**Background**
We build floor-care machines for a large household-appliance maker, which sells them under its own name and reopens prices every year. It wants a robot vacuum cleaner and mop with a laser turret for homes with pets, where hair, dust and dry spills return daily and nobody wants to sweep.

**Goals**
- Vacuum hard floors and carpet and wipe hard floors in one pass, including the strip along a wall.
- Run 3.75 hours in quiet mode at a mean 19 W, from a 14.4 V pack. Recharge within 5 hours.
- Carry 0.25 kg of dust in at least 0.4 litre, and 0.15 kg of water.
- Reach at least 10 kPa of suction at the fan.
- Drive at 0.25 m/s or more and cross door thresholds of 15 mm.
- Let the owner empty dust, refill water and clear hair at the suction inlet without tools. Other floor-side wear parts may need one cross-head screwdriver.

**Constraints**
- Volume: 100,000 a year. Target factory price: 95 euros, with a reduction expected each year.
- At most 400 mm across, everything included, and 115 mm high, to pass under furniture.
- At most 5.2 kg, empty.
- Driving forwards, it must notice furniture at 5 N or less, and must not fall down stairs.
- Indoor use, 5 to 35 °C. Water must not reach the battery.
- Laser class 1 to IEC 60825-1. With the dust container out, a 12 mm test finger must not reach the fan.
- It must use the buyer's existing dock: 20 V DC on two sprung contacts, 76 mm apart, 51 mm behind the robot's front edge, working 7 to 12 mm above the floor. The dock guides the robot in by infrared.

**Design reasoning**

**What the floor asks of it**

At the mass limit, with dust and water, the robot weighs (5.2 + 0.4) × 9.81 = 55 N. Nearly all of it rests on two driven wheels, so I size each for 27 N. The other hard cases are a 15 mm threshold, a jammed brush, and a leak above the battery.

The energy is fixed: 19 W for 3.75 h is 71 Wh. One string of four 2.6 Ah cells holds 37 Wh. Two strings hold 14.4 × 5.2 = 75 Wh, so the pack has eight 18650 cells.

**Who gets the middle, and who gets the rear**

The body is round, 350 mm across. A square front would reach further into corners, but it catches furniture when it turns. Two side brushes of 80 mm radius reach the wall instead.

The dust bin could slide out at the rear or lift out at the top. The rear already holds the water tank low down, the exhaust above it and the turret on top. So the bin stands in the middle and lifts out under a hinged lid. The battery lies behind it, with the fan beside the exhaust chamber. The main board lies flat in the front.

Only the turret rises above the lid, to 103 mm against 84. Its motor stands beside the rotor and drives it by a round belt. Under the rotor there is 9.4 mm between base board and exhaust cover, too little for a motor 12.3 mm long. Induction and light carry power and data, so no cable twists.

**Wheels that follow the floor**

Fixed wheels would lose grip as soon as the nose rides up on a threshold. Each wheel therefore sits on an arm 55.3 mm long that drops by 27 mm. The arm is the gear case and swings about the motor's own axis, so the motor leads hardly move.

The pivot is 38 mm above the floor. A spring pulls 15 N at a lever of 31 mm, which presses the tyre down with 15 × 31 / 55 = 8.5 N. At full drop about 6 N is left. The tyre's own pull also swings the arm down, and would lift the body from (27 × 55 - 15 × 31) / 38 = 27 N. The motor's short peak gives only 17 N. Two springs stay far below the robot's weight, so the arms rest on their upper stops on a flat floor.

Three spur stages give 52:1. The 5 W motor delivers 0.008 N m at 6,000 rpm, or 0.41 N m at the wheel before losses, against 0.15 needed continuously. The short peak is 0.6 N m, which pushes with 2 × 0.6 / 0.035 = 34 N. The last pinion then sees 33 N on a 4 mm face, about 40 MPa with a form factor of 0.25. Acetal yields near 65 MPa, so that is for moments only. The driver's 1.5 A limit is too high to hold the torque to 0.6 N m. At an assumed efficiency of 60% the motor draws 5 / (14.4 × 0.6) = 0.6 A for 0.41 N m, so the limit must drop to about 0.9 A, to be confirmed on the motor.

The inner bearing reaches into the wheel's dish. This cuts the overhang to 9 mm, and 27 N bends the 5 mm steel axle at 20 MPa.

**Three brushes from brushed motors**

The price decides here. Brushless drives would last longer, but only the fan needs one. Wheels, brushes and turret run on brushed motors.

The roller needs 1,300 rpm and 0.06 N m. One gear pair of 6:1 with a 13-tooth pinion would need a wheel of 31 mm radius on an axis 20 mm above the floor. A 3:1 toothed belt and a 2:1 gear pair fit instead. The 12 W motor gives 0.0135 × 6 = 0.08 N m.

The roller unit floats about a pivot 40 mm ahead of the roller, 5 mm up and 1 mm down. A silicone bellows joins its throat to the bin's shelf. The guard unlatches and the roller tilts out, without tools.

Each side brush has three stages of 12:46, or 56:1. A worm would save stages but waste torque. The upright motor ends 52.5 mm above the floor, terminals included, under the board at 57. Both drives are identical; the right motor's wires change places, so both brushes sweep inward. The same pinion serves all four wheel and side brush motors.

**Air through the bin, water away from the pack**

Air lifts a rubber flap in the bin, passes the filter and enters a duct to the fan. Eight bars stand in the duct's mouth with gaps of 10.4 to 10.7 mm, which stops a 12 mm finger.

The tank slides out to the rear on rails. A peristaltic pump feeds two drip points over the cloth. Curbs 6 mm high and drains separate the wet parts from the battery.

**Feeling and seeing**

The front half of the rim is a bumper. It slides on two pegs, or rocks about one, and pushes two sprung levers with microswitches. Springs and switches together ask about 2.5 N, before friction. The turret's cap also gives way and presses a switch, because it is the highest point.

Three drop sensors guard the front. The middle one looks down 40 mm ahead of the caster's contact. From 0.3 m/s, braking at 2 m/s² takes 22 mm.

**What 100,000 a year does to the shapes**

Shells, ducts and trays are injection moulded in PC-ABS, with drafted walls and snap arms whose barbs are formed through windows. The bin is clear PC, so the owner sees the dust. The gear cases of wheels and side brushes are glass-filled PBT, which holds the shaft centres. Gears are acetal and nylon. The wheel axle is cold headed and ground only at its bearing seats. The charging pads are stamped brass, nickel plated. Motors, fan, pump, pack, bearings and range finder are bought.

**Putting it together and getting back in**

Wheel arms, brush drives, roller unit, turret and bin are built aside. The caster goes into the chassis from below. Drives, roller unit, front frame, battery, fan, duct and board follow from above. Leads run in troughs along the floor. Those to the top shell have loops, so they can be plugged in while the shell is held above. Six screws from below close it, then the bumper's lower strip goes on. Roller, guard, brushes and tank come last.

**Check against the brief**

- Size: met. The bristles sweep 362 mm; height is 103 mm.
- Mass: met, 4.58 kg.
- Run time: not shown. 75 / 19 = 3.9 h is 5% over, before cut-off and ageing. The 19 W mean is to be tested; cells of more than 2.6 Ah in the same size would give a margin.
- Charging: 5.2 Ah at 1.5 A takes 3.5 h plus the taper; to be tested.
- Dust: met, about 0.48 litre net of filter and finger wells.
- Water: 0.15 litre fits only brim-full, and the suction tube leaves about 16 ml behind. Carried, but not all usable: the tank's floor and top must shrink from 2.5 to 2 mm, which adds about 16 ml.
- Suction: the fan is rated 12 kPa; met.
- Speed: met, 0.3 m/s; the motors' rated speed allows 0.42.
- Floor care: the brushes reach 6 mm past the body; pick-up there and on carpet is to be tested. Wiping along the wall is missed, because the cloth ends 52 mm inside the body's side. Only at the tail does it come within 2 mm of the rim, so the controller must turn the robot and back its tail up to the wall every 100 mm. Between two such places the round tail leaves up to 2 + 50² / (2 × 173) = 9 mm dry; that strip and the time this takes are to be tested. Wiping it in the same pass needs a cloth that reaches out at the side; its guide, its drive and the room for them beside the tank's rails have to be worked out.
- Threshold: the bumper clears 15 mm by 3.5 mm and a 35° ramp lifts the nose. A square edge meets the tyre 55° up from its foot, where plain grip needs a friction coefficient of tan 55° = 1.4, more than TPE gives on wood. The tread must hook on the edge or the wheels must grow; this has to be worked out, then tested.
- Contact force: to be tested, above all at the bumper's ends.
- Stairs: to be tested, forwards and in reverse. No sensor looks down at the rear, where the tank lies, and a fall could hurt someone on the stairs. So the controller must let it reverse only over floor that it has just crossed forwards, and count none as crossed after a lift, which the wheel switches show. Out of the dock it may back 0.4 m at most. Its tail is then 0.35 + 0.4 = 0.75 m from the dock, and the manual must ask for 1.5 m between dock and stairs.
- Finger: met, the gaps are 10.7 mm at most. Dock contacts: met, the pads lie 76 mm apart, 51 mm behind the front edge and 9.4 mm above the floor. Laser: the range finder is bought as class 1; its certificate must cover a stopped rotor. Infrared guidance is to be tested.
- Leaks and temperature range: to be tested.
- Upkeep: met for dust, water, hair and side brushes, which come off with one screw each. Missed for the tyres: a worn one means opening the body and changing the wheel arm. The whole arm must come out from below with one cross-head screwdriver; its mounting and the leads under its motor have to be rearranged for that.
- Price: not costed. Brushed motors, shared gears and identical brush drives serve it. A costed parts list, with savings for the yearly reduction, is due before release.

Several weak spots remain. A new battery means removing 19 screws. The axle lies 20 mm behind the body's centre, so the front swings out in a turn. With a full tank the centre of mass is only an estimated 3 mm ahead of the axle, so hard starts may lift the caster; the robot has to be weighed on its wheels and the starts ramped to suit. The 3.5 mm shell walls are heavy and slow to mould; thinning them is the first saving to offer, but later it would take new mould cores, so it must be settled before the moulds are cut. Behind a wall of 2.5 mm the 2 mm ribs would show outside as sink marks, so the ribs, the stiffness and the heights of all that stands on floor and deck have to be worked out together.

Still open, and not yet in the model that follows:

- Tyre change: holds up release.
- Wiping at the wall: holds up release.
- Grip on a 15 mm edge: holds up release.
- Current limit of the wheel motors: holds up release.
- Room in the tank: holds up the moulds.
- Thickness of the shell walls: holds up the moulds.

design.py (build123d, millimetres) builds the pieces and their assembly, and ends with product, the parts list, where each made piece names the folder of its shop programs. Its other words: bodies: what moves as one, the first standing still; joins: how the copies of a body hold; joints: a tree, each at 0 in the pose drawn; stops: copies that meet at the end of a range; couples: gears, screws, belts and cables; followers: pushed along until they touch; rolls: how it runs on the floor; springs: their two ends; cables: drawn only; order: each copy with the way it comes from, and how far; show: about six seconds of the product at work; along: threaded on before the wire is fixed; bends: pressed aside as the other moves; limbs: a latch, tab or flap that bends as part of its piece; yearly: how many are made in a year; spec: the ratings, loads, sizes and flows of such a product; drives: what moves each axis; tools: tool points with their payload. Part 1 of 4:

FILE: design.py
"""Robot vacuum cleaner and mop with a laser turret. It drives toward -y; its left side is +x."""

import math

from build123d import *


LEFT, RIGHT = SIDES = 1, -1
FAR = 400  # beyond every piece
RIB = 2
DRAFT = 0.6  # ribs, bosses and gear cases
SKIN_DRAFT = 1
SHUT_DRAFT = 3.2  # edges along which the halves of a mould shut on each other
WALL, INNER_WALL, THIN_WALL = 3.5, 2, 1.6  # shells, ducts and trays, small cases
BOSS, PILOT, CLEAR = 6.2, 2.3, 3.2  # for 2.9 thread-forming screws
SMALL_BOSS, SMALL_PILOT, SMALL_CLEAR = 4.8, 1.75, 2.5  # for 2.2 thread-forming screws
TOWER, TOWER_CORE = 8.6, 5  # tall bosses, cored from below

# Outside
BODY_R, DECK_R, LID_R, HEIGHT = 175, 163, 162.5, 103
BEVEL_R = 170  # the rim falls toward the deck from here
GAP_REAR, GAP_FRONT, GAP_SLANT = 13.5, 3.5, 19  # the gap between rim and bumper where it leaves the deck, and its angle
SEAM_Y, SEAM = -84.5, 0.6
TURRET, CAP_D, SURROUND_R = (0, 121), 98, 52
DISH_L, DISH_W, KEYS_L, KEY_W, KEY_GAP = 80, 15, 65, 7, 0.4
BRUSH_X, BRUSH_Y, BRUSH_R, BRUSH_ANGLE, BRUSH_ARMS, TUFT_TIP = 101, -94, 80, 20, 3, 16

# Heights
UNDER_Z, PLATE_Z, JOINT_Z = 10, 18, 44  # underside of the pan, of the plate round it; where chassis and shell meet
DECK_Z, RIM_Z, LID_Z, SURROUND_Z, COLLAR_Z, CAP_Z, CAP_EDGE_Z = 78, 82, 84, 85, 87, 96.5, 100
FLOOR_Z, PLATE_TOP, CEILING_Z, LID_UNDER = UNDER_Z + WALL, PLATE_Z + WALL, DECK_Z - WALL, LID_Z - WALL

# Chassis and top shell
PAN_R, FLANGE_R, FLANGE_Y, WALL_END_Y = 156, 171.2, 22, 92
LEDGE_Z, LEDGE_END_Y = 22.3, 9  # the plate steps up over the bumper strip
NOSE_Y, NOSE_ANGLE = -143.2, 35  # the ramp that rides up a threshold of 18
GUSSET_ANGLES, GUSSET_L, GUSSET_Z = (-69, 57), 16, 30  # on the left half
STEP_Y, TONGUE_X, TONGUE_Y, TONGUE_CORNER = 63, 108, 85, 9  # the pan's rear edge and the battery bay behind it
SHELL_POSTS, SHELL_POST_Z = [*((s * x, y) for s in SIDES for x, y in ((76, -128), (129.5, 80.5))), (74, 129.5), (-47.5, 150)], 60
COVER_POSTS, COVER_POST_Z = [(s * x, y) for s in SIDES for x, y in ((102, -104), (22, -112))], 72.5
DECK_RIBS = [(58, 162, 50), (58, 162, 74), (58, 162, 96), (62, 162, 114.5), (-162, -116, 50), (-162, -66, 121), (112, 162, -86), (-162, -112, -86)]  # from x to x, at y
LEAD_RIB_X, LEAD_RIB_Y = 106.7, (-10, 18)  # with the bin well, it forms the channel for the turret's leads
VENTS, VENT_PITCH, VENT_W, VENT_Z = 23, 6, 3, (25, 42)
PAD_X, PAD_Y, PAD_W, PAD_L, PAD_T, PAD_Z, PAD_TAB_Z, PAD_SCREW_Y, PAD_TAB = 38, -124, 16, 18, 0.5, 9.4, 19, 13.5, 3
DROP_L, DROP_W, DROP_H = 14, 7, 10
DROP_R, DROP_SENSORS = 148, [(-30.5, UNDER_Z), (-90, 16.8), (-149.5, UNDER_Z)]  # angle and height of each
WALL_SENSOR_ANGLE = 187
SPEAKER_R, SPEAKER_ANGLE, SPEAKER_D = 165, 70, 20  # its back; it faces the vents

# Lid and keys
HINGE_Y, HINGE_Z, LID_SWING, HINGE_PIN_X, KNUCKLE_X = 138, 81, 95, 46, 52.6
TOES_X, TOE_T, TOE_REACH = (56, 62), 2.7, (18.5, 21)  # with the lid open, they bear under the deck between these distances from the hinge
FINGER_Y, SCOOP_X, SCOOP_W, SCOOP_Z = (-26, 20), 152, 16, 66  # the notches in the lid's lip, and the scoops that let a fingertip under them
LID_RIBS_X, LID_RIBS_Y, COVER_RIBS_X, COVER_RIBS_Y = (104, 130), (-58, 50, 64), (12, 40, 80, 112), (-98, -112)
KEY_X, KEY_Z, KEY_H, KEY_FLANGE, KEY_TRAVEL, KEY_PLAY, KEY_RELIEF = 16, 78.5, 5, 1.5, 0.5, 0.3, 1.2
KEY_STEM_D, KEY_GUIDE_D = 3.1, 3.4  # each stem runs in a bore of the deck, which keeps the keys apart
KEY_BOARD_Z, KEY_BOARD, KEY_SCREW_X, BOARD_T = 68, (-35, 35, -8, 18), 30, 1.6
MAIN_SWITCH, MAIN_SWITCH_TRAVEL = (-20, 14), 2  # from the middle of the keys; it lies under the lid
STATUS_LIGHT, LIGHT_D, LIGHT_FOOT_D = (0, 14), 3, 6  # beside the main switch

# The turret's cap gives way to the rear and presses a switch
CAP_POST_R, CAP_POST_D, CAP_TRAVEL, CAP_SWITCH_Z = 41.5, 8, 2, 71.5
BASE_SCREWS = [(-16, -39), (16, -39), (0, 42)]
CAP_SPRING, CAP_SPRING_Z = dict(wire=0.35, outer=4, active_coils=10, free_length=17, fitted_length=14, ends="closed"), 80.2

# Bumper
BUMPER_Z, BUMPER_WALL, BUMPER_LIP_R, BUMPER_TRAVEL, STRIP_R, STRIP_T, STRIP_LAND = 22, 4, 166.6, 3.5, 160, 3.5, 1.6
ARM_X, ARM_W, ARM_PEG_Y, ARM_PEG_D, TAB_Y = 60, 15, -132, 4.4, (-22, -8)
STRIP_SCREW_R, STRIP_SCREW_ANGLES, STRIP_BOSS_Z = 169.3, [193 + 22 * k for k in range(8)], 29.5
WINDOW_X, WINDOW_Z = 90, (46, 58)
LEVER_X, LEVER_Y, LEVER_Z, LEVER_T, LEVER_ARM, LEVER_SEAT, LEVER_SWITCH = 34, -134, 41.4, 4, 28, 8.5, 19
PUSH_X, PUSH_Y, PUSH_Z = (57.5, 70), -156, (38, 43)
LEVER_SPRING = dict(wire=0.45, outer=5.6, active_coils=10, free_length=27.5, fitted_length=20, ends="closed")
SWITCH_L, SWITCH_H, SWITCH_T, SWITCH_HOLES, SWITCH_HOLE_Y, PLUNGER = 12.8, 6.5, 5.8, 6.5, 5, 2.5  # long-stroke subminiature microswitch: it trips within 0.8
SWITCH_BOSS, SWITCH_PILOT, SWITCH_DEPTH = 4.6, 1.6, 5  # for its 2 x 10 thread-forming screw

# Front frame and main board
FRAME_Z, FRAME_T, BOARD_Z = 35.5, 3, 57
FRAME_SCREWS = [(s * x, y) for s in SIDES for x, y in ((27, -97), (22, -146))]
BOARD_OUTLINE = [(86, -94), (86, -108), (50, -145), (30, -153)]  # its left half
BOARD_HOLES = [(s * x, y) for s in SIDES for x, y in ((80, -101), (32.5, -100.5), (44, -141))]
CAMERA_Y, CAMERA_SCREWS = -159, [(s * 8, -143) for s in SIDES]

# Wheels. A gear stage is (module, teeth of the pinion, teeth of the wheel).
WHEEL_D, WHEEL_W, WHEEL_X, AXLE_Y, RIM_D, TREAD_BLOCKS = 70, 18, 130, 20, 61, 20  # WHEEL_X: the outer face; the axle lies behind the centre of mass, even with a full tank
WHEEL_STAGES = (0.5, 12, 46), (0.6, 13, 47), (0.8, 12, 45)
SHIFT, BACKLASH = 0.35, 0.16  # in modules
STAGE_AT = [sum(m * (a + b) / 2 for m, a, b in WHEEL_STAGES[:k]) for k in range(4)]
ARM_L, PIVOT_Z, ARM_DROP = STAGE_AT[3], 38, 30  # with the pivot so low, a tyre slips before its pull lifts the body
ARM_TILT = math.degrees(math.asin((PIVOT_Z - WHEEL_D / 2) / ARM_L))
PIVOT_Y = AXLE_Y - ARM_L * math.cos(math.radians(ARM_TILT))
CASE_X, CASE_WALL, CASE_DEPTH, CASE_NOSE, CASE_TAIL, SLEEVE_D, SLEEVE_L, STUB_D = 131, 1.8, 10.2, 13.5, 21.5, 29, 23.5, 7
CASE_SCREWS = [(44, 21.6), (44, -21.6), (-15.2, 0)]
GEAR_Z, GEAR_FACE, OUTER_GEAR_FACE, INNER_BEARING_Z, OUTER_BEARING_Z = 2.1, 4, 3.2, -3.4, 7.2
RIB_Y, RIB_H, RIB_T, LUG_H, LUG_D = 8, 33, 3, 31, 4.2  # the arm's rib and its lug, from the pivot; at full drop the rib stands upright
WELL_IN, WELL_MID, WELL_OUT = 110.5, 131.5, 145.8  # the wheel's lane and the gear case's
WELL_FRONT, WELL_REAR, CASE_REAR, ROOF_Z, ARCH_R = -55, AXLE_Y + 37.5, AXLE_Y + 24, 63, 39
HOUSING_SCREWS = [(114, WELL_FRONT - 6.5), (136, WELL_FRONT - 6.5), (138, CASE_REAR + 6.5)]
SPRING_X, SPRING_Y, SPRING_POST_D = 138, AXLE_Y + 20, 5.6
LUG_Y, SPRING_Z = (Pos(PIVOT_Y, PIVOT_Z) * Rot(0, 0, ARM_DROP) * Pos(RIB_Y, LUG_H)).position.X, PIVOT_Z + LUG_H - 0.15
ARM_STOP_Y = PIVOT_Y + RIB_Y + RIB_T / 2 + 0.05
WHEEL_SWITCH = (122, ARM_STOP_Y + 0.55)  # pressed in by 2 at full drop
# The spring is drawn between the near sides of lug and post. Its hooks bear on the far sides, 89 apart: it pulls 15 N, which is 8.5 N at the tyre.
WHEEL_SPRING = dict(wire=0.8, outer=7.5, active_coils=40, free_length=45, fitted_length=round(SPRING_Y - LUG_Y - (SPRING_POST_D + LUG_D) / 2, 1), ends="hooks")
CASTER_Y, CASTER_TRAIL, CASTER_D, CASTER_W, FORK_R, SOCKET_Z, STEM_TOP = -116, 8, 20, 12, 21.7, 29, 41

# Side brush drives: three stages like the wheels' first
SIDE_STAGE = WHEEL_STAGES[0]
SIDE_STEP = STAGE_AT[1]
SIDE_L, SIDE_Z, SIDE_R, SIDE_DEPTH, SIDE_ANGLE = 3 * SIDE_STEP, 19, 14, 12.6, 20
SIDE_GEAR_Z, SIDE_RISE, SIDE_FACE, SIDE_PIN_Z, PIN_L = 2, 3.4, 3, (1.2, -0.4), 12
SIDE_EARS, SIDE_LUGS = [(22, s * 18) for s in SIDES], [(0, 15.9), (0, -15.9), (SIDE_L + 15.9, 0)]
HUB_Z, HUB_R, HUB_ARM, TUFT_Z, TUFT_T, TUFT_TILT = 2.6, 11, 20, 4.6, 1.4, 11  # left free, the tufts would reach 7.5 below the floor
TUFT_FLAT = 0.4  # fanned out on the floor, a tuft is two bristles deep: it passes under the guard's lip and the roller's soft blades

# Roller unit
ROLLER_Y, ROLLER_D, ROLLER_HALF, BAY_R, BLADES, BLADE_TWIST, TUBE_D, TUBE_AF, TUBE_HALF = -50, 40, 79, 22, 4, 40, 18, 13, 75
ROLLER_Z, BLADE_START = ROLLER_D / 2, (360 / BLADES - BLADE_TWIST) / 2
FLOAT_Y, FLOAT_X, FLOAT_SWING, FLOAT_DROP, STOP_X, STOP_Y = -90, 36, 7, 1.5, 70, -13.6
ROLLER_STAGE, BELT_TEETH, BELT_PITCH, BELT_CENTRES = (0.8, 13, 26), (12, 36), 2, 23.8  # belt 2GT-98
DRIVE_L, DRIVE_TILT, DRIVE_DEPTH, DRIVE_R = BELT_CENTRES + ROLLER_STAGE[0] * sum(ROLLER_STAGE[1:]) / 2, 30, 9.9, 14
DRIVE_SCREWS = [(-15.7, 0), (10, -16.1), (26, 16.6)]
END_WALL, SOCKET_BEARING_Z, ROLLER_PIN_L, PULLEY_PIN_Z = 4.6, -3.7, 16, -3.2  # heights in the drive case
IDLE_PIN_Z = 8.5 - ROLLER_PIN_L  # from the tube's end
THRUST_X, THRUST_W, THRUST_Y, THRUST_H = 4.9, 3.6, (-4, 2), 1.2  # the pads on the bearing block's back
THROAT_X, THROAT_Y, THROAT_Z = 45, (-41, -28), 46.5
GUARD_Z, GUARD_T, GUARD_LATCH_X, GUARD_RAMP, WIRE_X = 6, 2.5, 52, 0.6, 29
GUARD_NOSE_X, GUARD_NOSE_Y, GUARD_NOSE_FOOT = 69.5, -83, -77.5  # its front ramp, which rises into the pan
LIP_Y, LIP_Z, LIP_T, LIP_HALF = ROLLER_Y + 22.5, (0.5, 7.5), 1, 74

# Bin
BIN_X, BIN_REAR, BIN_DEEP_Y, BIN_NOSE_X, BIN_NOSE_Y, BIN_SHELF_Z, BIN_WALL, BIN_CHAMFER = 95, 37.4, -13, 62, -50, 60.6, 2.5, 2
BIN_CORNER, BIN_RIM, BIN_GASKET_T, BIN_GASKET_W = 5, 76.5, 2, 3.2  # the lid squeezes its gasket by a quarter
BIN_HINGE_Y, BIN_EYE_X, BIN_LUG_X, BIN_EYE_R, BIN_SWING = 40.3, (56.5, 62.5, 67.8), (68, 75), 2.6, 120  # BIN_EYE_X: inner face, floor of the bore, outer face
BIN_LATCH_Y, BIN_LATCH_Z, BIN_LATCH_W, BIN_TAB, BIN_LATCH_SWING, BIN_WINDOW = BIN_NOSE_Y - 1.2, 65, 14, 9, 5, 1.6
BIN_GUIDES_Y = -6, 12, 30
GRIP_X, GRIP_Y, GRIP_DEPTH, BIN_RIB_X = (10, 42), (1, 19), 11, 60  # finger wells and ribs lie behind and beside the inlet: 12 is free all the way into the bin
FLAP_T, FLAP_SWING = 0.5, 60  # the air lifts the flap until it all but meets the lid
DETENT_X, DETENT_Y, DETENT_Z, DETENT_W, DETENT_BARB, DETENT_RAMP = 98.7, -3, 68, 8, 0.8, 0.6  # they hold the bin down on the lip of the bellows
SEAL_T, SEAL_GAP, OUTLET_SEAL_T = 3, 2.1, 4  # foam, free and squeezed
SHELF_Z = BIN_SHELF_Z - SEAL_GAP  # the well's shelf, which holds the bellows
WELL_FOOT = ROLLER_Z + (STOP_Y - FLOAT_Y) * math.sin(math.radians(FLOAT_SWING))
FILTER_X, FILTER_Y, FILTER_RIM, OUTLET_X, OUTLET_Z = 54, (24.2, BIN_REAR - BIN_WALL - SEAL_GAP), 4, 48, (58, 71.5)

# Air way, battery and water
FAN, FAN_R, FAN_Z, VOLUTE_Z, FAN_MOTOR_D, FAN_INLET_D, NOZZLE_Y, FAN_GASKET_D = (-83, 91), 40, 23, (31, 52.5), 50, 36, (109, 129), 52
DUCT_Z, DUCT_TOP, DUCT_Y, DUCT_SCREWS = 55.5, 74.2, 40, [(-124, 69), (-70, 137), (22, 89.5)]
GRILLE_BARS, GRILLE_PITCH, GRILLE_L = 8, 12, 6  # in the duct's mouth
EXHAUST_X, EXHAUST_Y, EXHAUST_Z, EXHAUST_SCREWS = 40, 99, 46, [(30, 140), (-30, 140), (12, 108)]
BATTERY_X, BATTERY_Y, BATTERY_L, BATTERY_W = 29, 62.2, 134, 37.6  # 18650 cells, four in series, two in parallel
RETAINER_Z, RETAINER_SCREWS = 42, [(-10, 90.5), (70, 90.5)]
PUMP, PUMP_EARS, PUMP_EAR_Z, PUMP_STUBS = (76, 109), 19, 28, [(10, -4), (10, 4), (-10, 4)]  # one inlet, two outlets
WATER_INLET, DRIPS, NIPPLE_L = (110, 102), [(s * 54, 142) for s in SIDES], 7
CURBS, CURB_H = [(41, 122, 94.3, 96.3), (120, 122, 81, 96.3), (120, 139, 81, 83), (-107, -41, 131, 133)], 6  # they keep a leak from the battery
DRAINS = [(50, 122), (102, 122), (-66, 149), (BATTERY_X - 50, BATTERY_Y), (BATTERY_X + 50, BATTERY_Y)]
TANK_Z, TANK_TOP, TANK_R, TANK_X, TANK_WALL, TANK_PLAY, TANK_VENT = 3, 17.8, 174, 124, 2.5, 0.5, (0, 130)
TANK_SEAM, TANK_FLANGE, RAIL_Y, RAIL_Z, TANK_TRAVEL = TANK_TOP - TANK_WALL, 3, (88, 110), 13, 115  # it slides out to the rear
LATCH_X, LATCH_T, LATCH_Y, LATCH_TOP, LATCH_BARB, LATCH_SWING = 131, 3, (72, 101, 114), 12.6, 1.5, 3.5  # LATCH_Y: root, barb and end

# Laser unit
LASER_Z, LASER_BELT_Z, ROTOR_Z, ROTOR_D, HOOD_D, SCAN_Z, LASER_TEETH = 62, 72.6, 74.4, 60, 66, 91.5, 15
LASER_MOTOR, LASER_PULLEY_D, LASER_BELT_D = (45.5, -9), 8, 1.5  # from the turret's axis
LASER_SCREWS, LASER_BOARD_SCREWS = [(-41, -9), (-15, 38), (15, 38), (44, -29)], [(-22, -14), (14, 24)]
HOOD_SCREWS, FINDER_SCREWS, LENS_X = [(0, 24), (-22, 10), (22, 10)], [(-17, -17), (17, -17)], 11


# Sketches


def polar(r, angle, about=(0, 0)):
    return about[0] + r * math.cos(math.radians(angle)), about[1] + r * math.sin(math.radians(angle))


def mirrored(half):
    """The whole outline from the points of its left half."""
    return [*half, *((-x, y) for x, y in reversed(half))]


def outline(points, r=0):
    with BuildSketch() as sketch:
        with BuildLine():
            Polyline(*points, close=True)
        make_face()
        if r:
            fillet(sketch.vertices(), r)
    return sketch.sketch


def rect(x0, x1, y0, y1, r=0):
    return outline([(x0, y0), (x1, y0), (x1, y1), (x0, y1)], r)


def discs(d, *centres):
    with BuildSketch() as sketch:
        with Locations(*centres or [(0, 0)]):
            Circle(d / 2)
    return sketch.sketch


def slots(length, width, *centres, angle=0):
    with BuildSketch() as sketch:
        with Locations(*centres or [(0, 0)]):
            SlotOverall(length, width, rotation=angle)
    return sketch.sketch


def link(a, ra, b, rb):
    """Two circles and the tangents between them."""
    way = math.degrees(math.atan2(b[1] - a[1], b[0] - a[0]))
    open_by = math.degrees(math.acos((ra - rb) / math.dist(a, b)))
    with BuildSketch() as sketch:
        with BuildLine():
            first = ThreePointArc(polar(ra, way + open_by, a), polar(ra, way + 180, a), polar(ra, way - open_by, a))
            second = ThreePointArc(polar(rb, way - open_by, b), polar(rb, way, b), polar(rb, way + open_by, b))
            Line(first @ 1, second @ 0)
            Line(second @ 1, first @ 0)
        make_face()
    return sketch.sketch


def grown(shape, by):
    with BuildSketch() as sketch:
        add(shape)
        offset(amount=by)
    return sketch.sketch


def blended(shape, r=2):
    """An outline with its inside corners rounded."""
    return grown(grown(shape, r), -r)


def softened(shape, r):
    """An outline with its outside corners rounded."""
    return grown(grown(shape, -r), r)


def eared(shape, centres, d=SMALL_BOSS):
    """An outline with a lug round each screw."""
    ears = []
    for at in centres:
        way = (shape.wire().closest_points(Vertex(*at, 0))[0] - Vector(*at)).normalized()
        ears.append(link(at, d / 2, tuple(Vector(*at) + way * 8)[:2], d / 2 + 3))
    return blended(shape + ears)


def either_side(shape):
    return shape + shape.mirror(Plane.YZ)


def round_about(shape, count, start=0):
    return Sketch() + [Rot(0, 0, start + k * 360 / count) * shape for k in range(count)]


def teeth(module, count, driven):
    """Involute teeth of 20 degrees. A pinion has a tooth on +X, a driven wheel a gap on -X."""
    shift, alpha = -SHIFT if driven else SHIFT, math.radians(20)
    pitch_r = module * count / 2
    base_r, root_r, tip_r = pitch_r * math.cos(alpha), pitch_r - module * (1.25 - shift), pitch_r + module * (0.95 + shift)
    involute = lambda a: math.tan(a) - a
    at_base = (math.pi / 2 + 2 * shift * math.tan(alpha) - BACKLASH / 2) / count + involute(alpha)
    half = lambda r: math.degrees(at_base - involute(math.acos(min(base_r / r, 1))))
    flank_r = root_r, (root_r + tip_r) / 2, tip_r
    edges, step = [], 360 / count
    for k in range(count):
        a = k * step + (180 + step / 2) * driven
        rising, falling = [polar(r, a - half(r)) for r in flank_r], [polar(r, a + half(r)) for r in reversed(flank_r)]
        edges += [Edge.make_three_point_arc(*rising), Edge.make_line(rising[-1], falling[0]), Edge.make_three_point_arc(*falling)]
        edges.append(Edge.make_line(falling[-1], polar(root_r, a + step - half(root_r))))
    return Sketch([Face(Wire(edges))])


def pulley_r(count):
    """The outside radius of a 2GT pulley."""
    return count * BELT_PITCH / math.pi / 2 - 0.25


def pulley_teeth(count):
    return discs(2 * pulley_r(count)) - discs(1.15, *(polar(pulley_r(count) - 0.2, k * 360 / count) for k in range(count)))


# Features: pad, pocket, plate, pierce, fence and bosses work on the part that is being built


def prism(sketch, z0, z1, draft=DRAFT, on=Plane.XY):
    """A sketch extruded from z0 to z1 over a plane; it narrows toward z1 by the draft."""
    solids = []
    for face in sketch.faces():
        solid = extrude(face if face.normal_at().Z > 0 else -face, abs(z1 - z0), taper=draft, mode=Mode.PRIVATE).solid()
        solids.append(on.offset(z0).location * (solid if solid.center().Z * (z1 - z0) > 0 else solid.mirror(Plane.XY)))
    return Part(solids)


def pad(sketch, z0, z1, draft=DRAFT, on=Plane.XY):
    add(prism(sketch, z0, z1, draft, on).solids())


def pocket(sketch, z0, z1, draft=DRAFT, on=Plane.XY):
    add(prism(sketch, z0, z1, draft, on).solids(), mode=Mode.SUBTRACT)


def plate(sketch, z0, z1, on=Plane.XY):
    pad(sketch, z0, z1, 0, on)


def pierce(sketch, z0, z1, on=Plane.XY):
    pocket(sketch, z0, z1, 0, on)


def dished(sketch, z0, z1, r, draft=DRAFT):
    """A prism whose edges at z1 are rounded."""
    solid = prism(sketch, z0, z1, draft).solid()
    return solid.fillet(r, solid.faces().sort_by(Axis.Z, reverse=z1 < z0)[-1].edges())


def rooted(sketch, z0, z1, r, draft=DRAFT):
    """Walls that stand on the level z0, with a fillet round their roots."""
    ground = prism(rect(-FAR, FAR, -FAR, FAR), z0, 2 * z0 - z1, 0)
    whole = (ground + prism(sketch, z0, z1, draft)).solid()
    roots = whole.edges().filter_by_position(Axis.Z, z0 - 0.01, z0 + 0.01).filter_by(lambda edge: (edge @ 0).length < FAR)
    return Part(whole.fillet(r, roots).cut(ground).solids())


def shut_lean(height):
    return abs(height) * math.tan(math.radians(SHUT_DRAFT))


def fence(room, thickness, z0, z1):
    """A drafted wall round a room, which is given at the wall's top."""
    add(prism(grown(room, thickness + abs(z1 - z0) * math.tan(math.radians(DRAFT))), z0, z1) - prism(room, z1, z0))


def bosses(centres, z0, z1, d=BOSS, pilot=PILOT, sunk=0, taper=0.5):
    """Screw bosses that stand on z0; each pilot hole goes on into the wall by `sunk`. Short core pins may go without taper."""
    pad(discs(d, *centres), z0, z1)
    pocket(discs(pilot, *centres), z1, z0 - sunk * math.copysign(1, z1 - z0), taper)


def turned(profile, at=(0, 0), rounds=()):
    """A solid of revolution about an upright axis, from points (r, z); rounds: (point, radius)."""
    with BuildPart() as part:
        with BuildSketch(Plane.XZ) as section:
            add(outline(profile))
            for point, r in rounds:
                fillet(section.vertices().sort_by_distance(point)[0], r)
        revolve(axis=Axis.Z)
    return Pos(*at) * part.part


def barb_room(at, angle, width, root, under, reach=2.2):
    """What lies between a snap arm's root and its barb: the mould reaches it through a window."""
    lean = abs(under - root) * math.tan(math.radians(DRAFT))
    return Pos(*at) * Rot(0, 0, angle) * rect(-lean, reach, -width / 2, width / 2)


def barb_core(at, angle, width, root, under, reach=2.2, ramp=0):
    """The steel in that room, up to the barb's crest. It shuts on the other half with three leaning faces."""
    crest = under + math.copysign(ramp, under - root)
    leaning = prism(rect(-3, reach, -width / 2, width / 2), root, crest, SHUT_DRAFT)
    return prism(barb_room(at, angle, width + 1, root, under, reach + 1), root, crest) & Pos(*at) * Rot(0, 0, angle) * leaning


def catch(at, angle, width, root, under, barb=0.7, thickness=1.5, ramp=0):
    """A snap arm from the height root. Its face stands at `at` and looks along angle; the barb bears at the height under, on a ramp if it is to let go."""
    way = math.copysign(1, under - root)
    lean = abs(under - root) * math.tan(math.radians(DRAFT))
    crest = under + way * ramp
    tip = crest + way * 2.6
    side = [(-lean, root), (0, under), (barb, crest), (barb, crest + way * 0.5), (-0.5, tip), (0.05 - thickness, tip), (-thickness - lean, root)]
    arm = prism(outline(side), -width, width, 0, Plane.XZ) & prism(rect(-20, 20, -width / 2, width / 2), root, tip, SHUT_DRAFT)
    return Pos(*at) * Rot(0, 0, angle) * arm


# Outlines and places that several pieces share


def inner_wall():
    """The wall behind the bumper, which chassis and top shell share."""
    return (discs(2 * DECK_R) - discs(2 * (DECK_R - WALL))) & rect(-FAR, FAR, -FAR, WALL_END_Y)


def behind_gap(y):
    """All that lies behind one edge of the slanted gap."""
    slope = math.tan(math.radians(GAP_SLANT))
    return outline(mirrored([(DECK_R - 10, y - 10 * slope), (DECK_R + 30, y + 30 * slope), (DECK_R + 30, FAR)]))


def pan_outline():
    rear = [(FAR, -FAR), (FAR, STEP_Y), (TONGUE_X, STEP_Y), (TONGUE_X, TONGUE_Y - TONGUE_CORNER), (TONGUE_X - TONGUE_CORNER, TONGUE_Y)]
    return discs(2 * PAN_R) & outline(mirrored(rear))


def surround_outline(r):
    return link(TURRET, r, (0, FAR), r)


def bin_outlines(side=0, front=0, rear=0, r=0):
    """The bin's whole plan and that of its deep part, with so much added at the sides, front and rear, and corners of radius r."""
    deep = [(BIN_X + side, BIN_REAR + rear), (BIN_X + side, BIN_DEEP_Y - front)]
    return outline(mirrored([*deep, (BIN_NOSE_X + side / 2, BIN_NOSE_Y - front)]), r), outline(mirrored(deep), r)


def throat_outline(by=0):
    return rect(-THROAT_X - by, THROAT_X + by, THROAT_Y[0] - by, THROAT_Y[1] + by, 2 + by)


def well_outline(front=WELL_FRONT, case_front=WELL_FRONT):
    """The left wheel's well."""
    return softened(blended(rect(WELL_IN, WELL_MID, front, WELL_REAR) + rect(WELL_MID, WELL_OUT, case_front, CASE_REAR), 5), 1.5)


def duct_outline():
    mouth = OUTLET_X + 3
    x, y = FAN
    return blended(outline([(mouth, DUCT_Y), (mouth, 58), (mouth - 20, 78), (-40, 78), (x + 16, y + 21), (x - 16, y - 21), (-mouth - 18, DUCT_Y + 6), (-mouth, DUCT_Y + 6), (-mouth, DUCT_Y)]) + discs(54, FAN))


def tank_outline():
    """Its two wings run along the sides of the battery bay."""
    wing, front = TONGUE_X + TANK_PLAY, TONGUE_Y + TANK_PLAY
    return blended(discs(2 * TANK_R) & outline(mirrored([(wing, front), (wing, STEP_Y + TANK_PLAY), (TANK_X, STEP_Y + TANK_PLAY), (TANK_X, FAR)])), 3)


def ramp(foot, half, inset=0):
    """What lies under a ramp that rises toward the front from the point (y, z), or under a plane so much higher."""
    foot = foot[0], foot[1] + inset / math.cos(math.radians(NOSE_ANGLE))
    crest, heel = polar(25, 180 - NOSE_ANGLE, foot), polar(-15, 180 - NOSE_ANGLE, foot)
    return prism(outline([crest, (crest[0], heel[1]), heel]), -half, half, 0, along_x(0))


def scoops(by=0):
    """Round notches along the gaps between bumper and rim, or so much more. Toward the floor the gaps lean back."""
    r, middle = SCOOP_W / 2 + by, (GAP_FRONT + GAP_REAR) / 2
    notch = prism(link((0, SCOOP_Z + SCOOP_W / 2), r, (0, HEIGHT), r + shut_lean(HEIGHT - SCOOP_Z - SCOOP_W / 2)), -20, 25, 0, along_x(0)) & prism(rect(SCOOP_X - DECK_R - by, 20, -20, 20), LID_Z, JOINT_Z, SHUT_DRAFT)
    left = Pos(DECK_R, middle) * Rot(0, 0, GAP_SLANT) * notch
    return [left, left.mirror(Plane.YZ)]


def skin_r(z):
    """The outside radius of rim and bumper, which lean in by their draft."""
    return BODY_R - (z - PLATE_Z) * math.tan(math.radians(SKIN_DRAFT))


def arm_place(side):
    """X runs from the pivot to the axle, Z outward from the gear case's back."""
    along = (0, *polar(1, -ARM_TILT))
    return Plane((side * CASE_X, PIVOT_Y, PIVOT_Z), along, (side, 0, 0)).location


def side_place(side):
    """X runs from a side brush's motor to its output."""
    angle = 90 - side * (90 - SIDE_ANGLE)
    return Location((*polar(-SIDE_L, angle, (side * BRUSH_X, BRUSH_Y)), SIDE_Z), angle)


def plan(place, *points):
    return [tuple((place * Pos(*point)).position)[:2] for point in points]


def along_x(x, side=LEFT):
    """A plane across the robot; sketches on it are drawn in (y, z), and heights run outward on the left side."""
    return Plane((x, 0, 0), (0, 1, 0), (side, 0, 0))


def at_turret(*points):
    return [(TURRET[0] + x, TURRET[1] + y) for x, y in points]


# The roller's drive case: X runs from the motor to the roller, Z outward from the housing's right end
DRIVE = Plane((-ROLLER_HALF - END_WALL, *polar(DRIVE_L, 90 + DRIVE_TILT, (ROLLER_Y, ROLLER_Z))), (0, *polar(1, DRIVE_TILT - 90)), (-1, 0, 0))
CAP_POSTS = [polar(CAP_POST_R, 45 + 90 * k) for k in range(4)]  # the first presses the switch, the first two bear on the springs, the last three are screwed
CAP_SEAT_Y = CAP_POSTS[0][1] + BOSS / 2 - 0.05
CAP_SWITCH = Pos(TURRET[0] + CAP_POSTS[0][0], TURRET[1] + CAP_SEAT_Y - 0.05 + PLUNGER, CAP_SWITCH_Z) * Rot(0, 180, 0)
MAIN_SWITCH_AT, STATUS_LIGHT_AT = ((x, SEAM_Y + y) for x, y in (MAIN_SWITCH, STATUS_LIGHT))
KEY_STEMS = [(s * KEY_X, SEAM_Y) for s in SIDES]
STRIP_SCREWS = [polar(STRIP_SCREW_R, a) for a in STRIP_SCREW_ANGLES]
BRUSHES = [(s * BRUSH_X, BRUSH_Y) for s in SIDES]
PAD_SCREWS = [(s * PAD_X, PAD_Y + t * PAD_SCREW_Y) for s in SIDES for t in SIDES]
PUMP_SCREWS = [(PUMP[0] + s * PUMP_EARS, PUMP[1]) for s in SIDES]
KEY_SCREWS = [(s * KEY_SCREW_X, SEAM_Y) for s in SIDES]
WHEEL_POSTS = [(s * x, y) for s in SIDES for x, y in HOUSING_SCREWS]
SIDE_POSTS = [point for s in SIDES for point in plan(side_place(s), *SIDE_EARS)]
DROP_PLACES = [Location((*polar(DROP_R, a), z), a + 90) for a, z in DROP_SENSORS]
DROP_CATCHES = [(polar(DROP_R - DROP_W / 2 - 0.1, a), a, 5.6, z + WALL, z + DROP_H + 0.05) for a, z in DROP_SENSORS]
FRAME_TOP, BOARD_TOP = FRAME_Z + FRAME_T, BOARD_Z + BOARD_T
LEVER_SWITCH_X = LEVER_X - 4.75 - PLUNGER


# Chassis and skin


def wall_notches():
    """Where the bumper levers and the camera pass the front wall."""
    levers = either_side(rect(LEVER_X + LEVER_ARM - 5, LEVER_X + LEVER_ARM + 9, -FAR, -140))
    return levers + rect(-16, 16, -FAR, -155)


def wall_root(z):
    """The fillet inside the inner wall, on the level z."""
    r, face = WALL / 2, DECK_R - WALL + 0.1
    return turned([(face - r - 0.2, z - 1), (face + 1, z - 1), (face + 1, z + r + 0.2), (face, z + r + 0.2), (face, z), (face - r - 0.2, z)], rounds=[((face, z), r)])


def nose_ramp(inset=0):
    return ramp((NOSE_Y, UNDER_Z), PAN_R, inset)


def nipple(at, z, length):
    """A barbed stub for a 2 x 3 tube."""
    top = z + length
    return turned([(0, z), (1.55, z), (1.5, top - 2.4), (1.72, top - 2.2), (1.3, top), (0, top)], at)


def rail_windows():
    """Over the lips of the tank's rails."""
    return prism(either_side(rect(TANK_X + 0.1, TANK_X + TANK_FLANGE + 0.6, RAIL_Y[0] - 0.4, RAIL_Y[1] + 0.4)), PLATE_TOP, TANK_SEAM - 0.15)


def under_plate(inset=0):
    """The room round the pan, which tank and bumper strip take."""
    rear = prism(rect(-FAR, FAR, -FAR, FAR), 0, PLATE_Z + inset, 0) - prism(grown(pan_outline(), -inset) if inset else pan_outline(), PLATE_Z + inset, 0, 3 * (not inset))
    return rear + prism(rect(-FAR, FAR, -FAR, LEDGE_END_Y + inset) - discs(2 * (PAN_R - inset)), PLATE_Z, LEDGE_Z + inset, SHUT_DRAFT if inset else 0)


def make_chassis():
    with BuildPart() as chassis:
        plate(discs(2 * DECK_R) + (discs(2 * FLANGE_R) & rect(-FAR, FAR, FLANGE_Y, FAR)), PLATE_Z, PLATE_TOP)
        pad(pan_outline(), PLATE_Z, UNDER_Z, 3)
        add(dished(softened(grown(pan_outline(), 0.4 - WALL), 2.5), PLATE_TOP, FLOOR_Z, WALL / 2, 3), mode=Mode.SUBTRACT)
        pad(inner_wall(), PLATE_TOP, JOINT_Z)
        plate((discs(2 * DECK_R - 3) - discs(2 * (PAN_R + 0.4 - WALL))) & rect(-FAR, FAR, -FAR, LEDGE_END_Y + WALL), PLATE_TOP, LEDGE_Z + WALL)
        for z, reach in ((LEDGE_Z + WALL, (-FAR, LEDGE_END_Y + WALL)), (PLATE_TOP, (LEDGE_END_Y, WALL_END_Y - 1))):
            add((wall_root(z) & prism(rect(-FAR, FAR, *reach), z, JOINT_Z, 0)).solids())
        add(nose_ramp(WALL) & prism(discs(2 * PAN_R - WALL), FLOOR_Z, LEDGE_Z + WALL, 0))
        pad(either_side(Sketch() + [Rot(0, 0, a) * rect(DECK_R - GUSSET_L, DECK_R - 1.5, -1.2, 1.2) for a in GUSSET_ANGLES]), FLOOR_Z, GUSSET_Z)
        pocket(wall_notches(), JOINT_Z, FRAME_Z)
        pocket(Rot(0, 0, WALL_SENSOR_ANGLE) * rect(150, FAR, -DROP_L / 2 - 0.2, DROP_L / 2 + 0.2), JOINT_Z, JOINT_Z - DROP_W - 0.1)
        # wheel wells, with the lower halves of the arms' bearings
        well = prism(grown(well_outline(), 3.1), FLOOR_Z, PIVOT_Z) - prism(well_outline(), PIVOT_Z, FLOOR_Z)
        well -= [prism(discs(d, (PIVOT_Y, PIVOT_Z)), -5, 5, 0, along_x(x)) for x, d in ((WELL_IN, SLEEVE_D), (WELL_OUT, STUB_D + 0.3))]
        add([well, well.mirror(Plane.YZ)])
        pierce(either_side(grown(well_outline(PIVOT_Y, PIVOT_Y + 4), -0.5)), UNDER_Z, FLOOR_Z)
        # roller bay, the saddles of its pivots and the curb that its stops rest on
        pierce(rect(-86, 86, ROLLER_Y - 31, STOP_Y - 3.9, 2) + rect(-97, 91, ROLLER_Y - 18, ROLLER_Y + 18, 3) + rect(-GUARD_NOSE_X - 1, GUARD_NOSE_X + 1, GUARD_NOSE_Y - 0.7, ROLLER_Y, 1), UNDER_Z, FLOOR_Z)
        pad(rect(-86, 86, STOP_Y - 3.7, STOP_Y - 1.2), FLOOR_Z, ROLLER_Z - 2.5 - (STOP_Y - 1.2 - FLOAT_Y) * math.tan(math.radians(FLOAT_DROP)))
        pad(either_side(rect(FLOAT_X + 3.3, FLOAT_X + 6.3, FLOAT_Y - 6, FLOAT_Y + 6)), FLOOR_Z, ROLLER_Z + 2.4)
        pierce(link((FLOAT_Y, ROLLER_Z), 2.3, (FLOAT_Y, ROLLER_Z + 5), 2.4), -FLOAT_X - 7, FLOAT_X + 7, along_x(0))
        # ramps that centre the bin, and their curbs, behind which the leads lie on the floor; the wall between bin and battery; the battery's end ribs
        pad(either_side(rect(BIN_X + 3.2, BIN_X + 5.4, BIN_DEEP_Y - 5, DUCT_Y + 1)), FLOOR_Z, WELL_FOOT - 1)
        slope = either_side(outline([(BIN_X - 0.8, FLOOR_Z), (BIN_X - 0.6, FLOOR_Z + 5), (BIN_X + 3.6, WELL_FOOT - 1), (BIN_X + 4, WELL_FOOT - 1), (BIN_X + 4, FLOOR_Z)]))
        add((prism(slope, -FAR, FAR, 0, Plane.XZ) & prism(Sketch() + [rect(-FAR, FAR, y - RIB / 2, y + RIB / 2) for y in BIN_GUIDES_Y], FLOOR_Z, WELL_FOOT)).solids())
        add(rooted(rect(-BIN_X - 5.6, BIN_X + 5.6, DUCT_Y, DUCT_Y + 3), FLOOR_Z, VOLUTE_Z[1], 1))
        for end in SIDES:
            x = BATTERY_X + end * (BATTERY_L / 2 + 1.3)
            pad(rect(x - RIB / 2, x + RIB / 2, BATTERY_Y - 14, BATTERY_Y + 8), FLOOR_Z, 30)
        # fan seat, exhaust chamber, speaker seat
        fence(discs(FAN_MOTOR_D + 6.2, FAN), RIB, FLOOR_Z, VOLUTE_Z[0] - 2)
        pad(Sketch() + [rect(FAN[0] + x - RIB / 2, FAN[0] + x + RIB / 2, FAN[1] - 29, TONGUE_Y - 1) & discs(FAN_MOTOR_D + 8, FAN) for x in (-10, 10)], FLOOR_Z, PLATE_TOP)
        chamber = rect(-EXHAUST_X - 2.6, EXHAUST_X + 2.6, EXHAUST_Y - 2.6, FAR) - rect(-EXHAUST_X, EXHAUST_X, EXHAUST_Y, FAR, 1.5)
        pad(chamber & discs(2 * FLANGE_R - 1), PLATE_TOP, EXHAUST_Z)
        pad(rect(-EXHAUST_X - 1, EXHAUST_X - 22, NOZZLE_Y[1] + 3, NOZZLE_Y[1] + 5.4), PLATE_TOP, EXHAUST_Z)  # a baffle against noise
        pocket(rect(-EXHAUST_X - 3, -EXHAUST_X + 1, NOZZLE_Y[0] - 0.4, NOZZLE_Y[1] + 0.4), EXHAUST_Z, VOLUTE_Z[0] - 0.3)
        for rib in (rect(SPEAKER_R - 2.2, SPEAKER_R, -7, 7), rect(SPEAKER_R - 8, SPEAKER_R - 1, -1, 1)):
            pad(Rot(0, 0, SPEAKER_ANGLE) * rib, PLATE_TOP, PLATE_TOP + 16, 0.5)
        # caster socket and the dishes of the side brushes
        pad(discs(2 * FORK_R + 9.2, (0, CASTER_Y)), FLOOR_Z, SOCKET_Z + 3)
        pad(discs(10, (0, CASTER_Y)), SOCKET_Z + 3, STEM_TOP)
        pocket(discs(2 * FORK_R + 3.2, (0, CASTER_Y)), UNDER_Z, SOCKET_Z)
        pierce(discs(5.2, (0, CASTER_Y)), SOCKET_Z, STEM_TOP)
        add([turned([(0, FLOOR_Z), (17.4, FLOOR_Z), (14, 17.2), (0, 17.2)], at) for at in BRUSHES])
        add([turned([(0, UNDER_Z), (16.5, UNDER_Z), (12.5, 15), (5.3, 15), (5.3, 18), (0, 18)], at) for at in BRUSHES], mode=Mode.SUBTRACT)
        # bosses
        bosses(FRAME_SCREWS, FLOOR_Z, FRAME_Z, sunk=-7)
        bosses(SIDE_POSTS, FLOOR_Z, SIDE_Z, sunk=2, taper=0)
        bosses(PAD_SCREWS, FLOOR_Z, PAD_TAB_Z, SMALL_BOSS, SMALL_PILOT, 1.5, taper=0)
        bosses(RETAINER_SCREWS, PLATE_TOP, RETAINER_Z)
        bosses(EXHAUST_SCREWS, PLATE_TOP, EXHAUST_Z)
        bosses(PUMP_SCREWS, PLATE_TOP, PUMP_EAR_Z, sunk=1.6, taper=0)
        for centres, top in ((WHEEL_POSTS, PIVOT_Z), (DUCT_SCREWS, DUCT_Z)):
            pad(discs(TOWER, *centres), FLOOR_Z, top - 9)
            pocket(discs(TOWER_CORE, *centres), UNDER_Z, top - 11)
            bosses(centres, top - 9, top, taper=0)
        pad(discs(11, *SHELL_POSTS), FLOOR_Z, SHELL_POST_Z)
        pocket(discs(7.2, *SHELL_POSTS), UNDER_Z, SHELL_POST_Z - 2.5)
        pierce(discs(CLEAR, *SHELL_POSTS), SHELL_POST_Z, SHELL_POST_Z - 2.5)
        pad(Pos(0, -DROP_R) * rect(-DROP_L / 2 - 2.5, DROP_L / 2 + 2.5, -DROP_W / 2 - 2, DROP_W / 2 + 2.5), FLOOR_Z, DROP_SENSORS[1][1] + WALL)  # the middle sensor's seat
        add([under_plate(), nose_ramp()], mode=Mode.SUBTRACT)
        # curbs and drains round the wet parts; water nipples, with drip tips in the underside
        pad((blended(Sketch() + [rect(*curb) for curb in CURBS[:3]], 1) + rect(*CURBS[3]) - discs(9, *SHELL_POSTS)) & discs(2 * FLANGE_R - 1), PLATE_TOP, PLATE_TOP + CURB_H)
        pierce(discs(3, *DRAINS), UNDER_Z, PLATE_TOP)
        add([nipple(at, PLATE_TOP, NIPPLE_L) for at in (WATER_INLET, *DRIPS)])
        pierce(discs(5.6, *DRIPS) - discs(3.2, *DRIPS), PLATE_Z, PLATE_Z + 1.2)
        pierce(discs(1.4, WATER_INLET, *DRIPS), PLATE_Z, PLATE_TOP + NIPPLE_L)
        # the tank's rails and the pegs behind its latches
        pad(either_side(rect(TANK_X + 0.3, TANK_X + TANK_FLANGE + 2.8, *RAIL_Y)), PLATE_Z, RAIL_Z)
        add(rail_windows().solids(), mode=Mode.SUBTRACT)
        pad(either_side(rect(TANK_X + TANK_FLANGE + 2, LATCH_X + 3.4, LATCH_Y[1] + 0.1, LATCH_Y[1] + 5)), PLATE_Z, RAIL_Z)
        pad(either_side(rect(LATCH_X + 0.3, LATCH_X + 3.3, LATCH_Y[1] + 0.15, LATCH_Y[1] + 4.9)), RAIL_Z, UNDER_Z)
        # windows of the pads and sensors
        pierce(either_side(rect(PAD_X - PAD_W / 2 - 0.3, PAD_X + PAD_W / 2 + 0.3, PAD_Y - PAD_L / 2 - 0.3, PAD_Y + PAD_L / 2 + 0.3)), UNDER_Z, FLOOR_Z)
        window = rect(-DROP_L / 2 - 0.1, DROP_L / 2 + 0.1, -DROP_W / 2 - 0.1, DROP_W / 2 + 0.25)
        add([place * cut for place in DROP_PLACES for cut in (prism(window, -DROP_H, WALL, 0), prism(grown(window, 0.3), 1.5 * WALL, WALL, 3))], mode=Mode.SUBTRACT)
        add([catch(*latch, thickness=1.2) for latch in DROP_CATCHES])
    return chassis.part


def vents():
    middles = [(k - (VENTS - 1) / 2) * VENT_PITCH for k in range(VENTS)]
    return prism(Sketch() + [rect(x - VENT_W / 2, x + VENT_W / 2, *VENT_Z) for x in middles], -BODY_R - 2, -PAN_R, SKIN_DRAFT, Plane.XZ)


def rear_arc():
    """What the rear rim takes of the circle."""
    return prism(behind_gap(GAP_REAR - shut_lean(RIM_Z - SCOOP_Z)), RIM_Z + 1, PLATE_Z - 1, SHUT_DRAFT)


def behind_bumper(by=0):
    return prism(behind_gap(GAP_FRONT + by - shut_lean(RIM_Z + 1 - BUMPER_Z)), RIM_Z + 1, BUMPER_Z - 2, SHUT_DRAFT)


def latch_bay(by=0):
    return rect(-BIN_LATCH_W / 2 - 4 - by, BIN_LATCH_W / 2 + 4 + by, BIN_LATCH_Y - BIN_TAB - 1.8 - by, BIN_NOSE_Y + 5)


def well_room():
    """The room that the bin takes in the top shell, with lead-ins at the deck and at the shelf."""
    whole, deep = bin_outlines(4, 0.15, 2.1)
    mouth, edge = bin_outlines(5.5, 1.65, 3.6)[0], bin_outlines(3.6, 1.6, 1)[1]
    lead_ins = [prism(mouth, DECK_Z, DECK_Z - 1.8, 45), prism(edge, SHELF_Z, SHELF_Z - 2, 45)]
    return prism(blended(whole + latch_bay()), DECK_Z, SHELF_Z, SKIN_DRAFT) + prism(deep, DECK_Z, WELL_FOOT - 1, SKIN_DRAFT) + lead_ins


def ahead_of_well_end():
    """The well's side walls end on the rear face of this."""
    return prism(rect(-FAR, FAR, -FAR, BIN_REAR + 1.6), CEILING_Z, FLOOR_Z, SHUT_DRAFT)


def detent_grooves():
    """In the well's side walls; the bin's detents catch under their upper ends."""
    foot, head, floor = WELL_FOOT - 2, DETENT_Z - 0.1, DETENT_X + DETENT_BARB + 0.6
    half = DETENT_W / 2 + 0.7 + shut_lean(head - foot)
    return (prism(either_side(rect(BIN_X, FAR, DETENT_Y - half, DETENT_Y + half)), foot, head, SHUT_DRAFT) & prism(rect(-floor, floor, -FAR, FAR), foot, head, 0.5)).solids()


def cap_slots(play):
    """About the turret's axis."""
    return slots(BOSS + CAP_TRAVEL + play, BOSS + 0.4 + play, *((x, y + CAP_TRAVEL / 2) for x, y in CAP_POSTS), angle=90)


def switch_dish():
    return prism(slots(15, 8, MAIN_SWITCH_AT), DECK_Z, CEILING_Z + 1.2, 30)


def hinge_slots():
    """For the lid's rear corners and its toes."""
    lane = rect(TOES_X[0] - TOE_T / 2 - 0.5, TOES_X[1] + TOE_T / 2 + 0.5, HINGE_Y - TOE_REACH[0] - 0.3, HINGE_Y)
    return either_side(rect(KNUCKLE_X - 0.4, 89.5, HINGE_Y - 4.2, FAR) + lane) & discs(2 * DECK_R + 1)


def hinge_saddle(by=0):
    return rect(HINGE_PIN_X + 0.5 - by, KNUCKLE_X - 0.6 + by, HINGE_Y - 4 - by, HINGE_Y + 4 + by)

def make_top_shell():
    rim = [(skin_r(PLATE_Z), PLATE_Z), (skin_r(RIM_Z), RIM_Z), (BEVEL_R, RIM_Z), (DECK_R + 0.3, DECK_Z), (DECK_R - 1, DECK_Z), (DECK_R - 1, CEILING_Z), (DECK_R + 0.6, CEILING_Z),
           (BEVEL_R - 1, DECK_Z - 0.3), (skin_r(DECK_Z) - 3.3, DECK_Z - 0.3), (skin_r(PLATE_Z) - 3.3, PLATE_Z)]
    under_turret = rect(-SURROUND_R, SURROUND_R, TURRET[1], FAR)
    with BuildPart() as shell:
        add(turned(rim, rounds=[(rim[1], 3)]) & rear_arc())
        pierce(under_turret, DECK_Z, RIM_Z + 1)
        plate(discs(2 * DECK_R) + (under_turret & discs(2 * BODY_R - 4)), CEILING_Z, DECK_Z)
        pad(inner_wall(), CEILING_Z, JOINT_Z)
        add(wall_root(CEILING_Z).mirror(Plane.XY.offset(CEILING_Z)) & prism(rect(-FAR, FAR, -FAR, WALL_END_Y - 1), CEILING_Z, JOINT_Z, 0))
        pocket(rect(-16, 16, -FAR, -155), JOINT_Z, WINDOW_Z[1])
        add([cup & prism(discs(2 * DECK_R - 1), JOINT_Z, CEILING_Z, 0) for cup in scoops(2.4)])
        add(scoops(), mode=Mode.SUBTRACT)
        add(vents().solids(), mode=Mode.SUBTRACT)  # vents for exhaust and speaker
        # bin well, open at the rear; its shelf carries the suction inlet
        whole, deep = bin_outlines(4 + WALL, 0.15 + WALL, WALL)
        for walls in (rooted(blended(whole + latch_bay(3)), CEILING_Z, SHELF_Z - 2.5, 1.5, SKIN_DRAFT), prism(deep, CEILING_Z, WELL_FOOT, SKIN_DRAFT)):
            add(walls & ahead_of_well_end())
        add(well_room(), mode=Mode.SUBTRACT)
        pierce(throat_outline(BELLOWS_NECK), SHELF_Z, SHELF_Z - 2.5)
        pierce(either_side(rect(BIN_EYE_X[0] - 4.5, BIN_LUG_X[1] + 4.5, BIN_REAR, BIN_HINGE_Y + 7.5)), CEILING_Z, DECK_Z)  # for the bin's hinge
        add(detent_grooves(), mode=Mode.SUBTRACT)
        # ribs under the deck
        pad(Sketch() + [rect(x0, x1, y - RIB / 2, y + RIB / 2) for x0, x1, y in DECK_RIBS] & discs(2 * DECK_R - 3), CEILING_Z, CEILING_Z - 7)
        pad(rect(LEAD_RIB_X - 0.8, LEAD_RIB_X + 0.8, *LEAD_RIB_Y), CEILING_Z, CEILING_Z - 7)
        # turret opening, the saddles of the lid's pins and the slots of its toes
        pierce(discs(HOOD_D + 4, TURRET) + Pos(*TURRET) * cap_slots(0.2) + discs(CLEAR, *at_turret(*BASE_SCREWS)) + hinge_slots(), CEILING_Z, RIM_Z)
        plate(either_side(hinge_saddle()), DECK_Z, HINGE_Z)
        pierce(discs(3.2, (HINGE_Y, HINGE_Z)), -KNUCKLE_X, KNUCKLE_X, along_x(0))
        # the seat of the cap's switch
        peg, screw = switch_holes(CAP_SWITCH)
        pad(discs(SWITCH_BOSS, peg, screw), CEILING_Z, CAP_SWITCH_Z)
        plate(discs(1.95, peg), CAP_SWITCH_Z, CAP_SWITCH_Z - 3)
        pierce(discs(SWITCH_PILOT, screw), CAP_SWITCH_Z, CAP_SWITCH_Z + SWITCH_DEPTH)
        # pegs for the bumper's arms, cups for the front cover's bosses
        plate(discs(ARM_PEG_D, *((s * ARM_X, ARM_PEG_Y) for s in SIDES)), DECK_Z, LID_UNDER - 0.2)
        pad(discs(10.8, *COVER_POSTS), CEILING_Z, COVER_POST_Z - 2)
        pocket(discs(BOSS + 0.5, *COVER_POSTS), DECK_Z, COVER_POST_Z)
        pierce(discs(CLEAR, *COVER_POSTS), COVER_POST_Z, COVER_POST_Z - 2)
        # openings for keys, light guide and main switch; the keys stop in their middle, and their ends have room to rock
        lands = either_side(rect(KEY_X - 3, KEY_X + 3, -FAR, FAR))
        pierce(slots(KEYS_L + 5, KEY_W + 4, (0, SEAM_Y)) - lands, DECK_Z, DECK_Z - KEY_RELIEF)
        pierce(discs(KEY_GUIDE_D, *KEY_STEMS) + discs(LIGHT_D + 0.2, STATUS_LIGHT_AT), CEILING_Z, DECK_Z)
        pocket(discs(7, *KEY_STEMS), CEILING_Z, CEILING_Z + 1.2, 45)
        add(switch_dish(), mode=Mode.SUBTRACT)
        pierce(Pos(*MAIN_SWITCH_AT) * rect(-2.6, 2.6, -1.4, 1.4), CEILING_Z, DECK_Z)
        bosses(SHELL_POSTS, CEILING_Z, SHELL_POST_Z)
        bosses(at_turret(*LASER_SCREWS), CEILING_Z, LASER_Z + INNER_WALL)
        bosses(KEY_SCREWS, CEILING_Z, KEY_BOARD_Z + BOARD_T, SMALL_BOSS, SMALL_PILOT, 0.8)
    return shell.part


def panel(plan_view, under):
    """A deck panel with a broken edge and a lip that stands on the deck."""
    with BuildPart() as part:
        pad(plan_view, DECK_Z, LID_Z, SKIN_DRAFT)
        chamfer(part.faces().sort_by(Axis.Z)[-1].edges(), 0.4)
        pocket(grown(plan_view, -INNER_WALL), DECK_Z, under, SKIN_DRAFT)
    return part.part


def lid_outline():
    with BuildSketch() as sketch:
        add(discs(2 * LID_R) & rect(-FAR, FAR, SEAM_Y + SEAM / 2, FAR))
        add(surround_outline(KNUCKLE_X) + slots(DISH_L + 2 * SEAM, DISH_W + 2 * SEAM, (0, SEAM_Y)), mode=Mode.SUBTRACT)
        fillet(sketch.vertices().group_by(Axis.Y)[-1], 4)
    return sketch.sketch


def hinge_bore(side):
    """The pin is driven in from the lid's edge."""
    seat = prism(discs(2.98, (HINGE_Y, HINGE_Z)), side * (KNUCKLE_X - 2), side * BODY_R, 0, along_x(0))
    return seat + prism(discs(3.6, (HINGE_Y, HINGE_Z)), side * (HINGE_PIN_X + 20.5), side * BODY_R, 0, along_x(0))


def lid_toe(x):
    """A rib under the hinge that swings forward as the lid opens."""
    face = [tuple((Rot(LID_SWING, 0, 0) * Pos(0, -reach, CEILING_Z - HINGE_Z - 0.05)).position)[1:] for reach in TOE_REACH]
    side = [(-14, LID_UNDER - HINGE_Z), (-13.8, DECK_Z - HINGE_Z), *face, (11, face[1][1]), (11.4, LID_UNDER - HINGE_Z)]
    return prism(Pos(HINGE_Y, HINGE_Z) * outline(side), x - TOE_T, x + TOE_T, 0, along_x(0)) & prism(rect(x - TOE_T / 2 - 0.2, x + TOE_T / 2 + 0.2, 0, FAR), LID_UNDER, JOINT_Z, 0.5)


def finger_notches():
    return either_side(rect(LID_R - 12, BODY_R, *FINGER_Y))


def make_lid():
    with BuildPart() as lid:
        add(panel(lid_outline(), LID_UNDER))
        ribs = Sketch() + [rect(-FAR, FAR, y - RIB / 2, y + RIB / 2) for y in LID_RIBS_Y] + [either_side(rect(x - RIB / 2, x + RIB / 2, -FAR, FAR)) for x in LID_RIBS_X]
        ribs += [either_side(rect(x - RIB / 2, x + RIB / 2, LID_RIBS_Y[-1], HINGE_Y)) for x in range(TOES_X[0], 90, TOES_X[1] - TOES_X[0])]  # these spread the toes' load
        plate(ribs & grown(lid_outline(), -1), LID_UNDER, DECK_Z + 0.3)
        # finger notches, hinge knuckles, and the toes that stop the open lid under the deck
        pierce(finger_notches(), DECK_Z, LID_UNDER)
        plate(either_side(rect(KNUCKLE_X, FAR, HINGE_Y - 3.2, HINGE_Y + 3.4)) & grown(lid_outline(), -0.2), LID_UNDER, DECK_Z)
        add([lid_toe(s * x) for s in SIDES for x in TOES_X])
        add([hinge_bore(s) for s in SIDES], mode=Mode.SUBTRACT)
    return lid.part


def arm_notches():
    """Where the bumper's arms pass under the front cover."""
    half = ARM_W / 2 + 1.5
    return either_side(rect(ARM_X - half, ARM_X + half, -BODY_R, ARM_PEG_Y))


def make_front_cover():
    dish, plan_view = slots(DISH_L, DISH_W, (0, SEAM_Y)), discs(2 * LID_R) & rect(-FAR, FAR, -FAR, SEAM_Y - SEAM / 2)
    ribs = Sketch() + [rect(-FAR, FAR, y - RIB / 2, y + RIB / 2) for y in COVER_RIBS_Y] + [either_side(rect(x - RIB / 2, x + RIB / 2, -FAR, COVER_RIBS_Y[0])) for x in COVER_RIBS_X]
    with BuildPart() as cover:
        add(panel(plan_view, LID_UNDER))
        plate(ribs & grown(plan_view, -1), LID_UNDER, DECK_Z + 0.3)
        pad(dish, DECK_Z, LID_Z, SKIN_DRAFT)
        loft([Plane.XY.offset(LID_Z) * slots(DISH_L - 1.4, DISH_W - 1.4, (0, SEAM_Y)), Plane.XY.offset(LID_Z - 2.4) * slots(KEYS_L + 2.5, KEY_W + 1.6, (0, SEAM_Y))], ruled=True, mode=Mode.SUBTRACT)
        pierce(slots(DISH_L - 4, DISH_W - 4, (0, SEAM_Y)), DECK_Z, KEY_Z + KEY_FLANGE + KEY_PLAY)
        pierce(slots(KEYS_L + 0.5, KEY_W + 0.5, (0, SEAM_Y)), DECK_Z, LID_Z)
        # notches for the bumper's arms, which it keeps on their pegs
        pierce(arm_notches(), DECK_Z, LID_UNDER)
        bosses(COVER_POSTS, LID_UNDER, COVER_POST_Z, sunk=0.5)
    return cover.part


def make_light_guide():
    """It stands over the status light, trapped between key board and deck, and ends under the lid.."""
    foot = KEY_BOARD_Z + BOARD_T
    with BuildPart() as guide:
        pad(discs(LIGHT_FOOT_D), foot, CEILING_Z)
        pad(discs(LIGHT_D), CEILING_Z, DECK_Z)
        pocket(discs(LIGHT_FOOT_D - 2.4), foot, foot + 2)
    return guide.part


def key_bar(by=0):
    """Both keys as one bar, about the left one's stem."""
    return slots(KEYS_L + 2 * by, KEY_W + 2 * by, (-KEY_X, 0))


def key_half(by=0):
    return rect(KEY_GAP / 2 - KEY_X - by, FAR, -FAR, FAR)
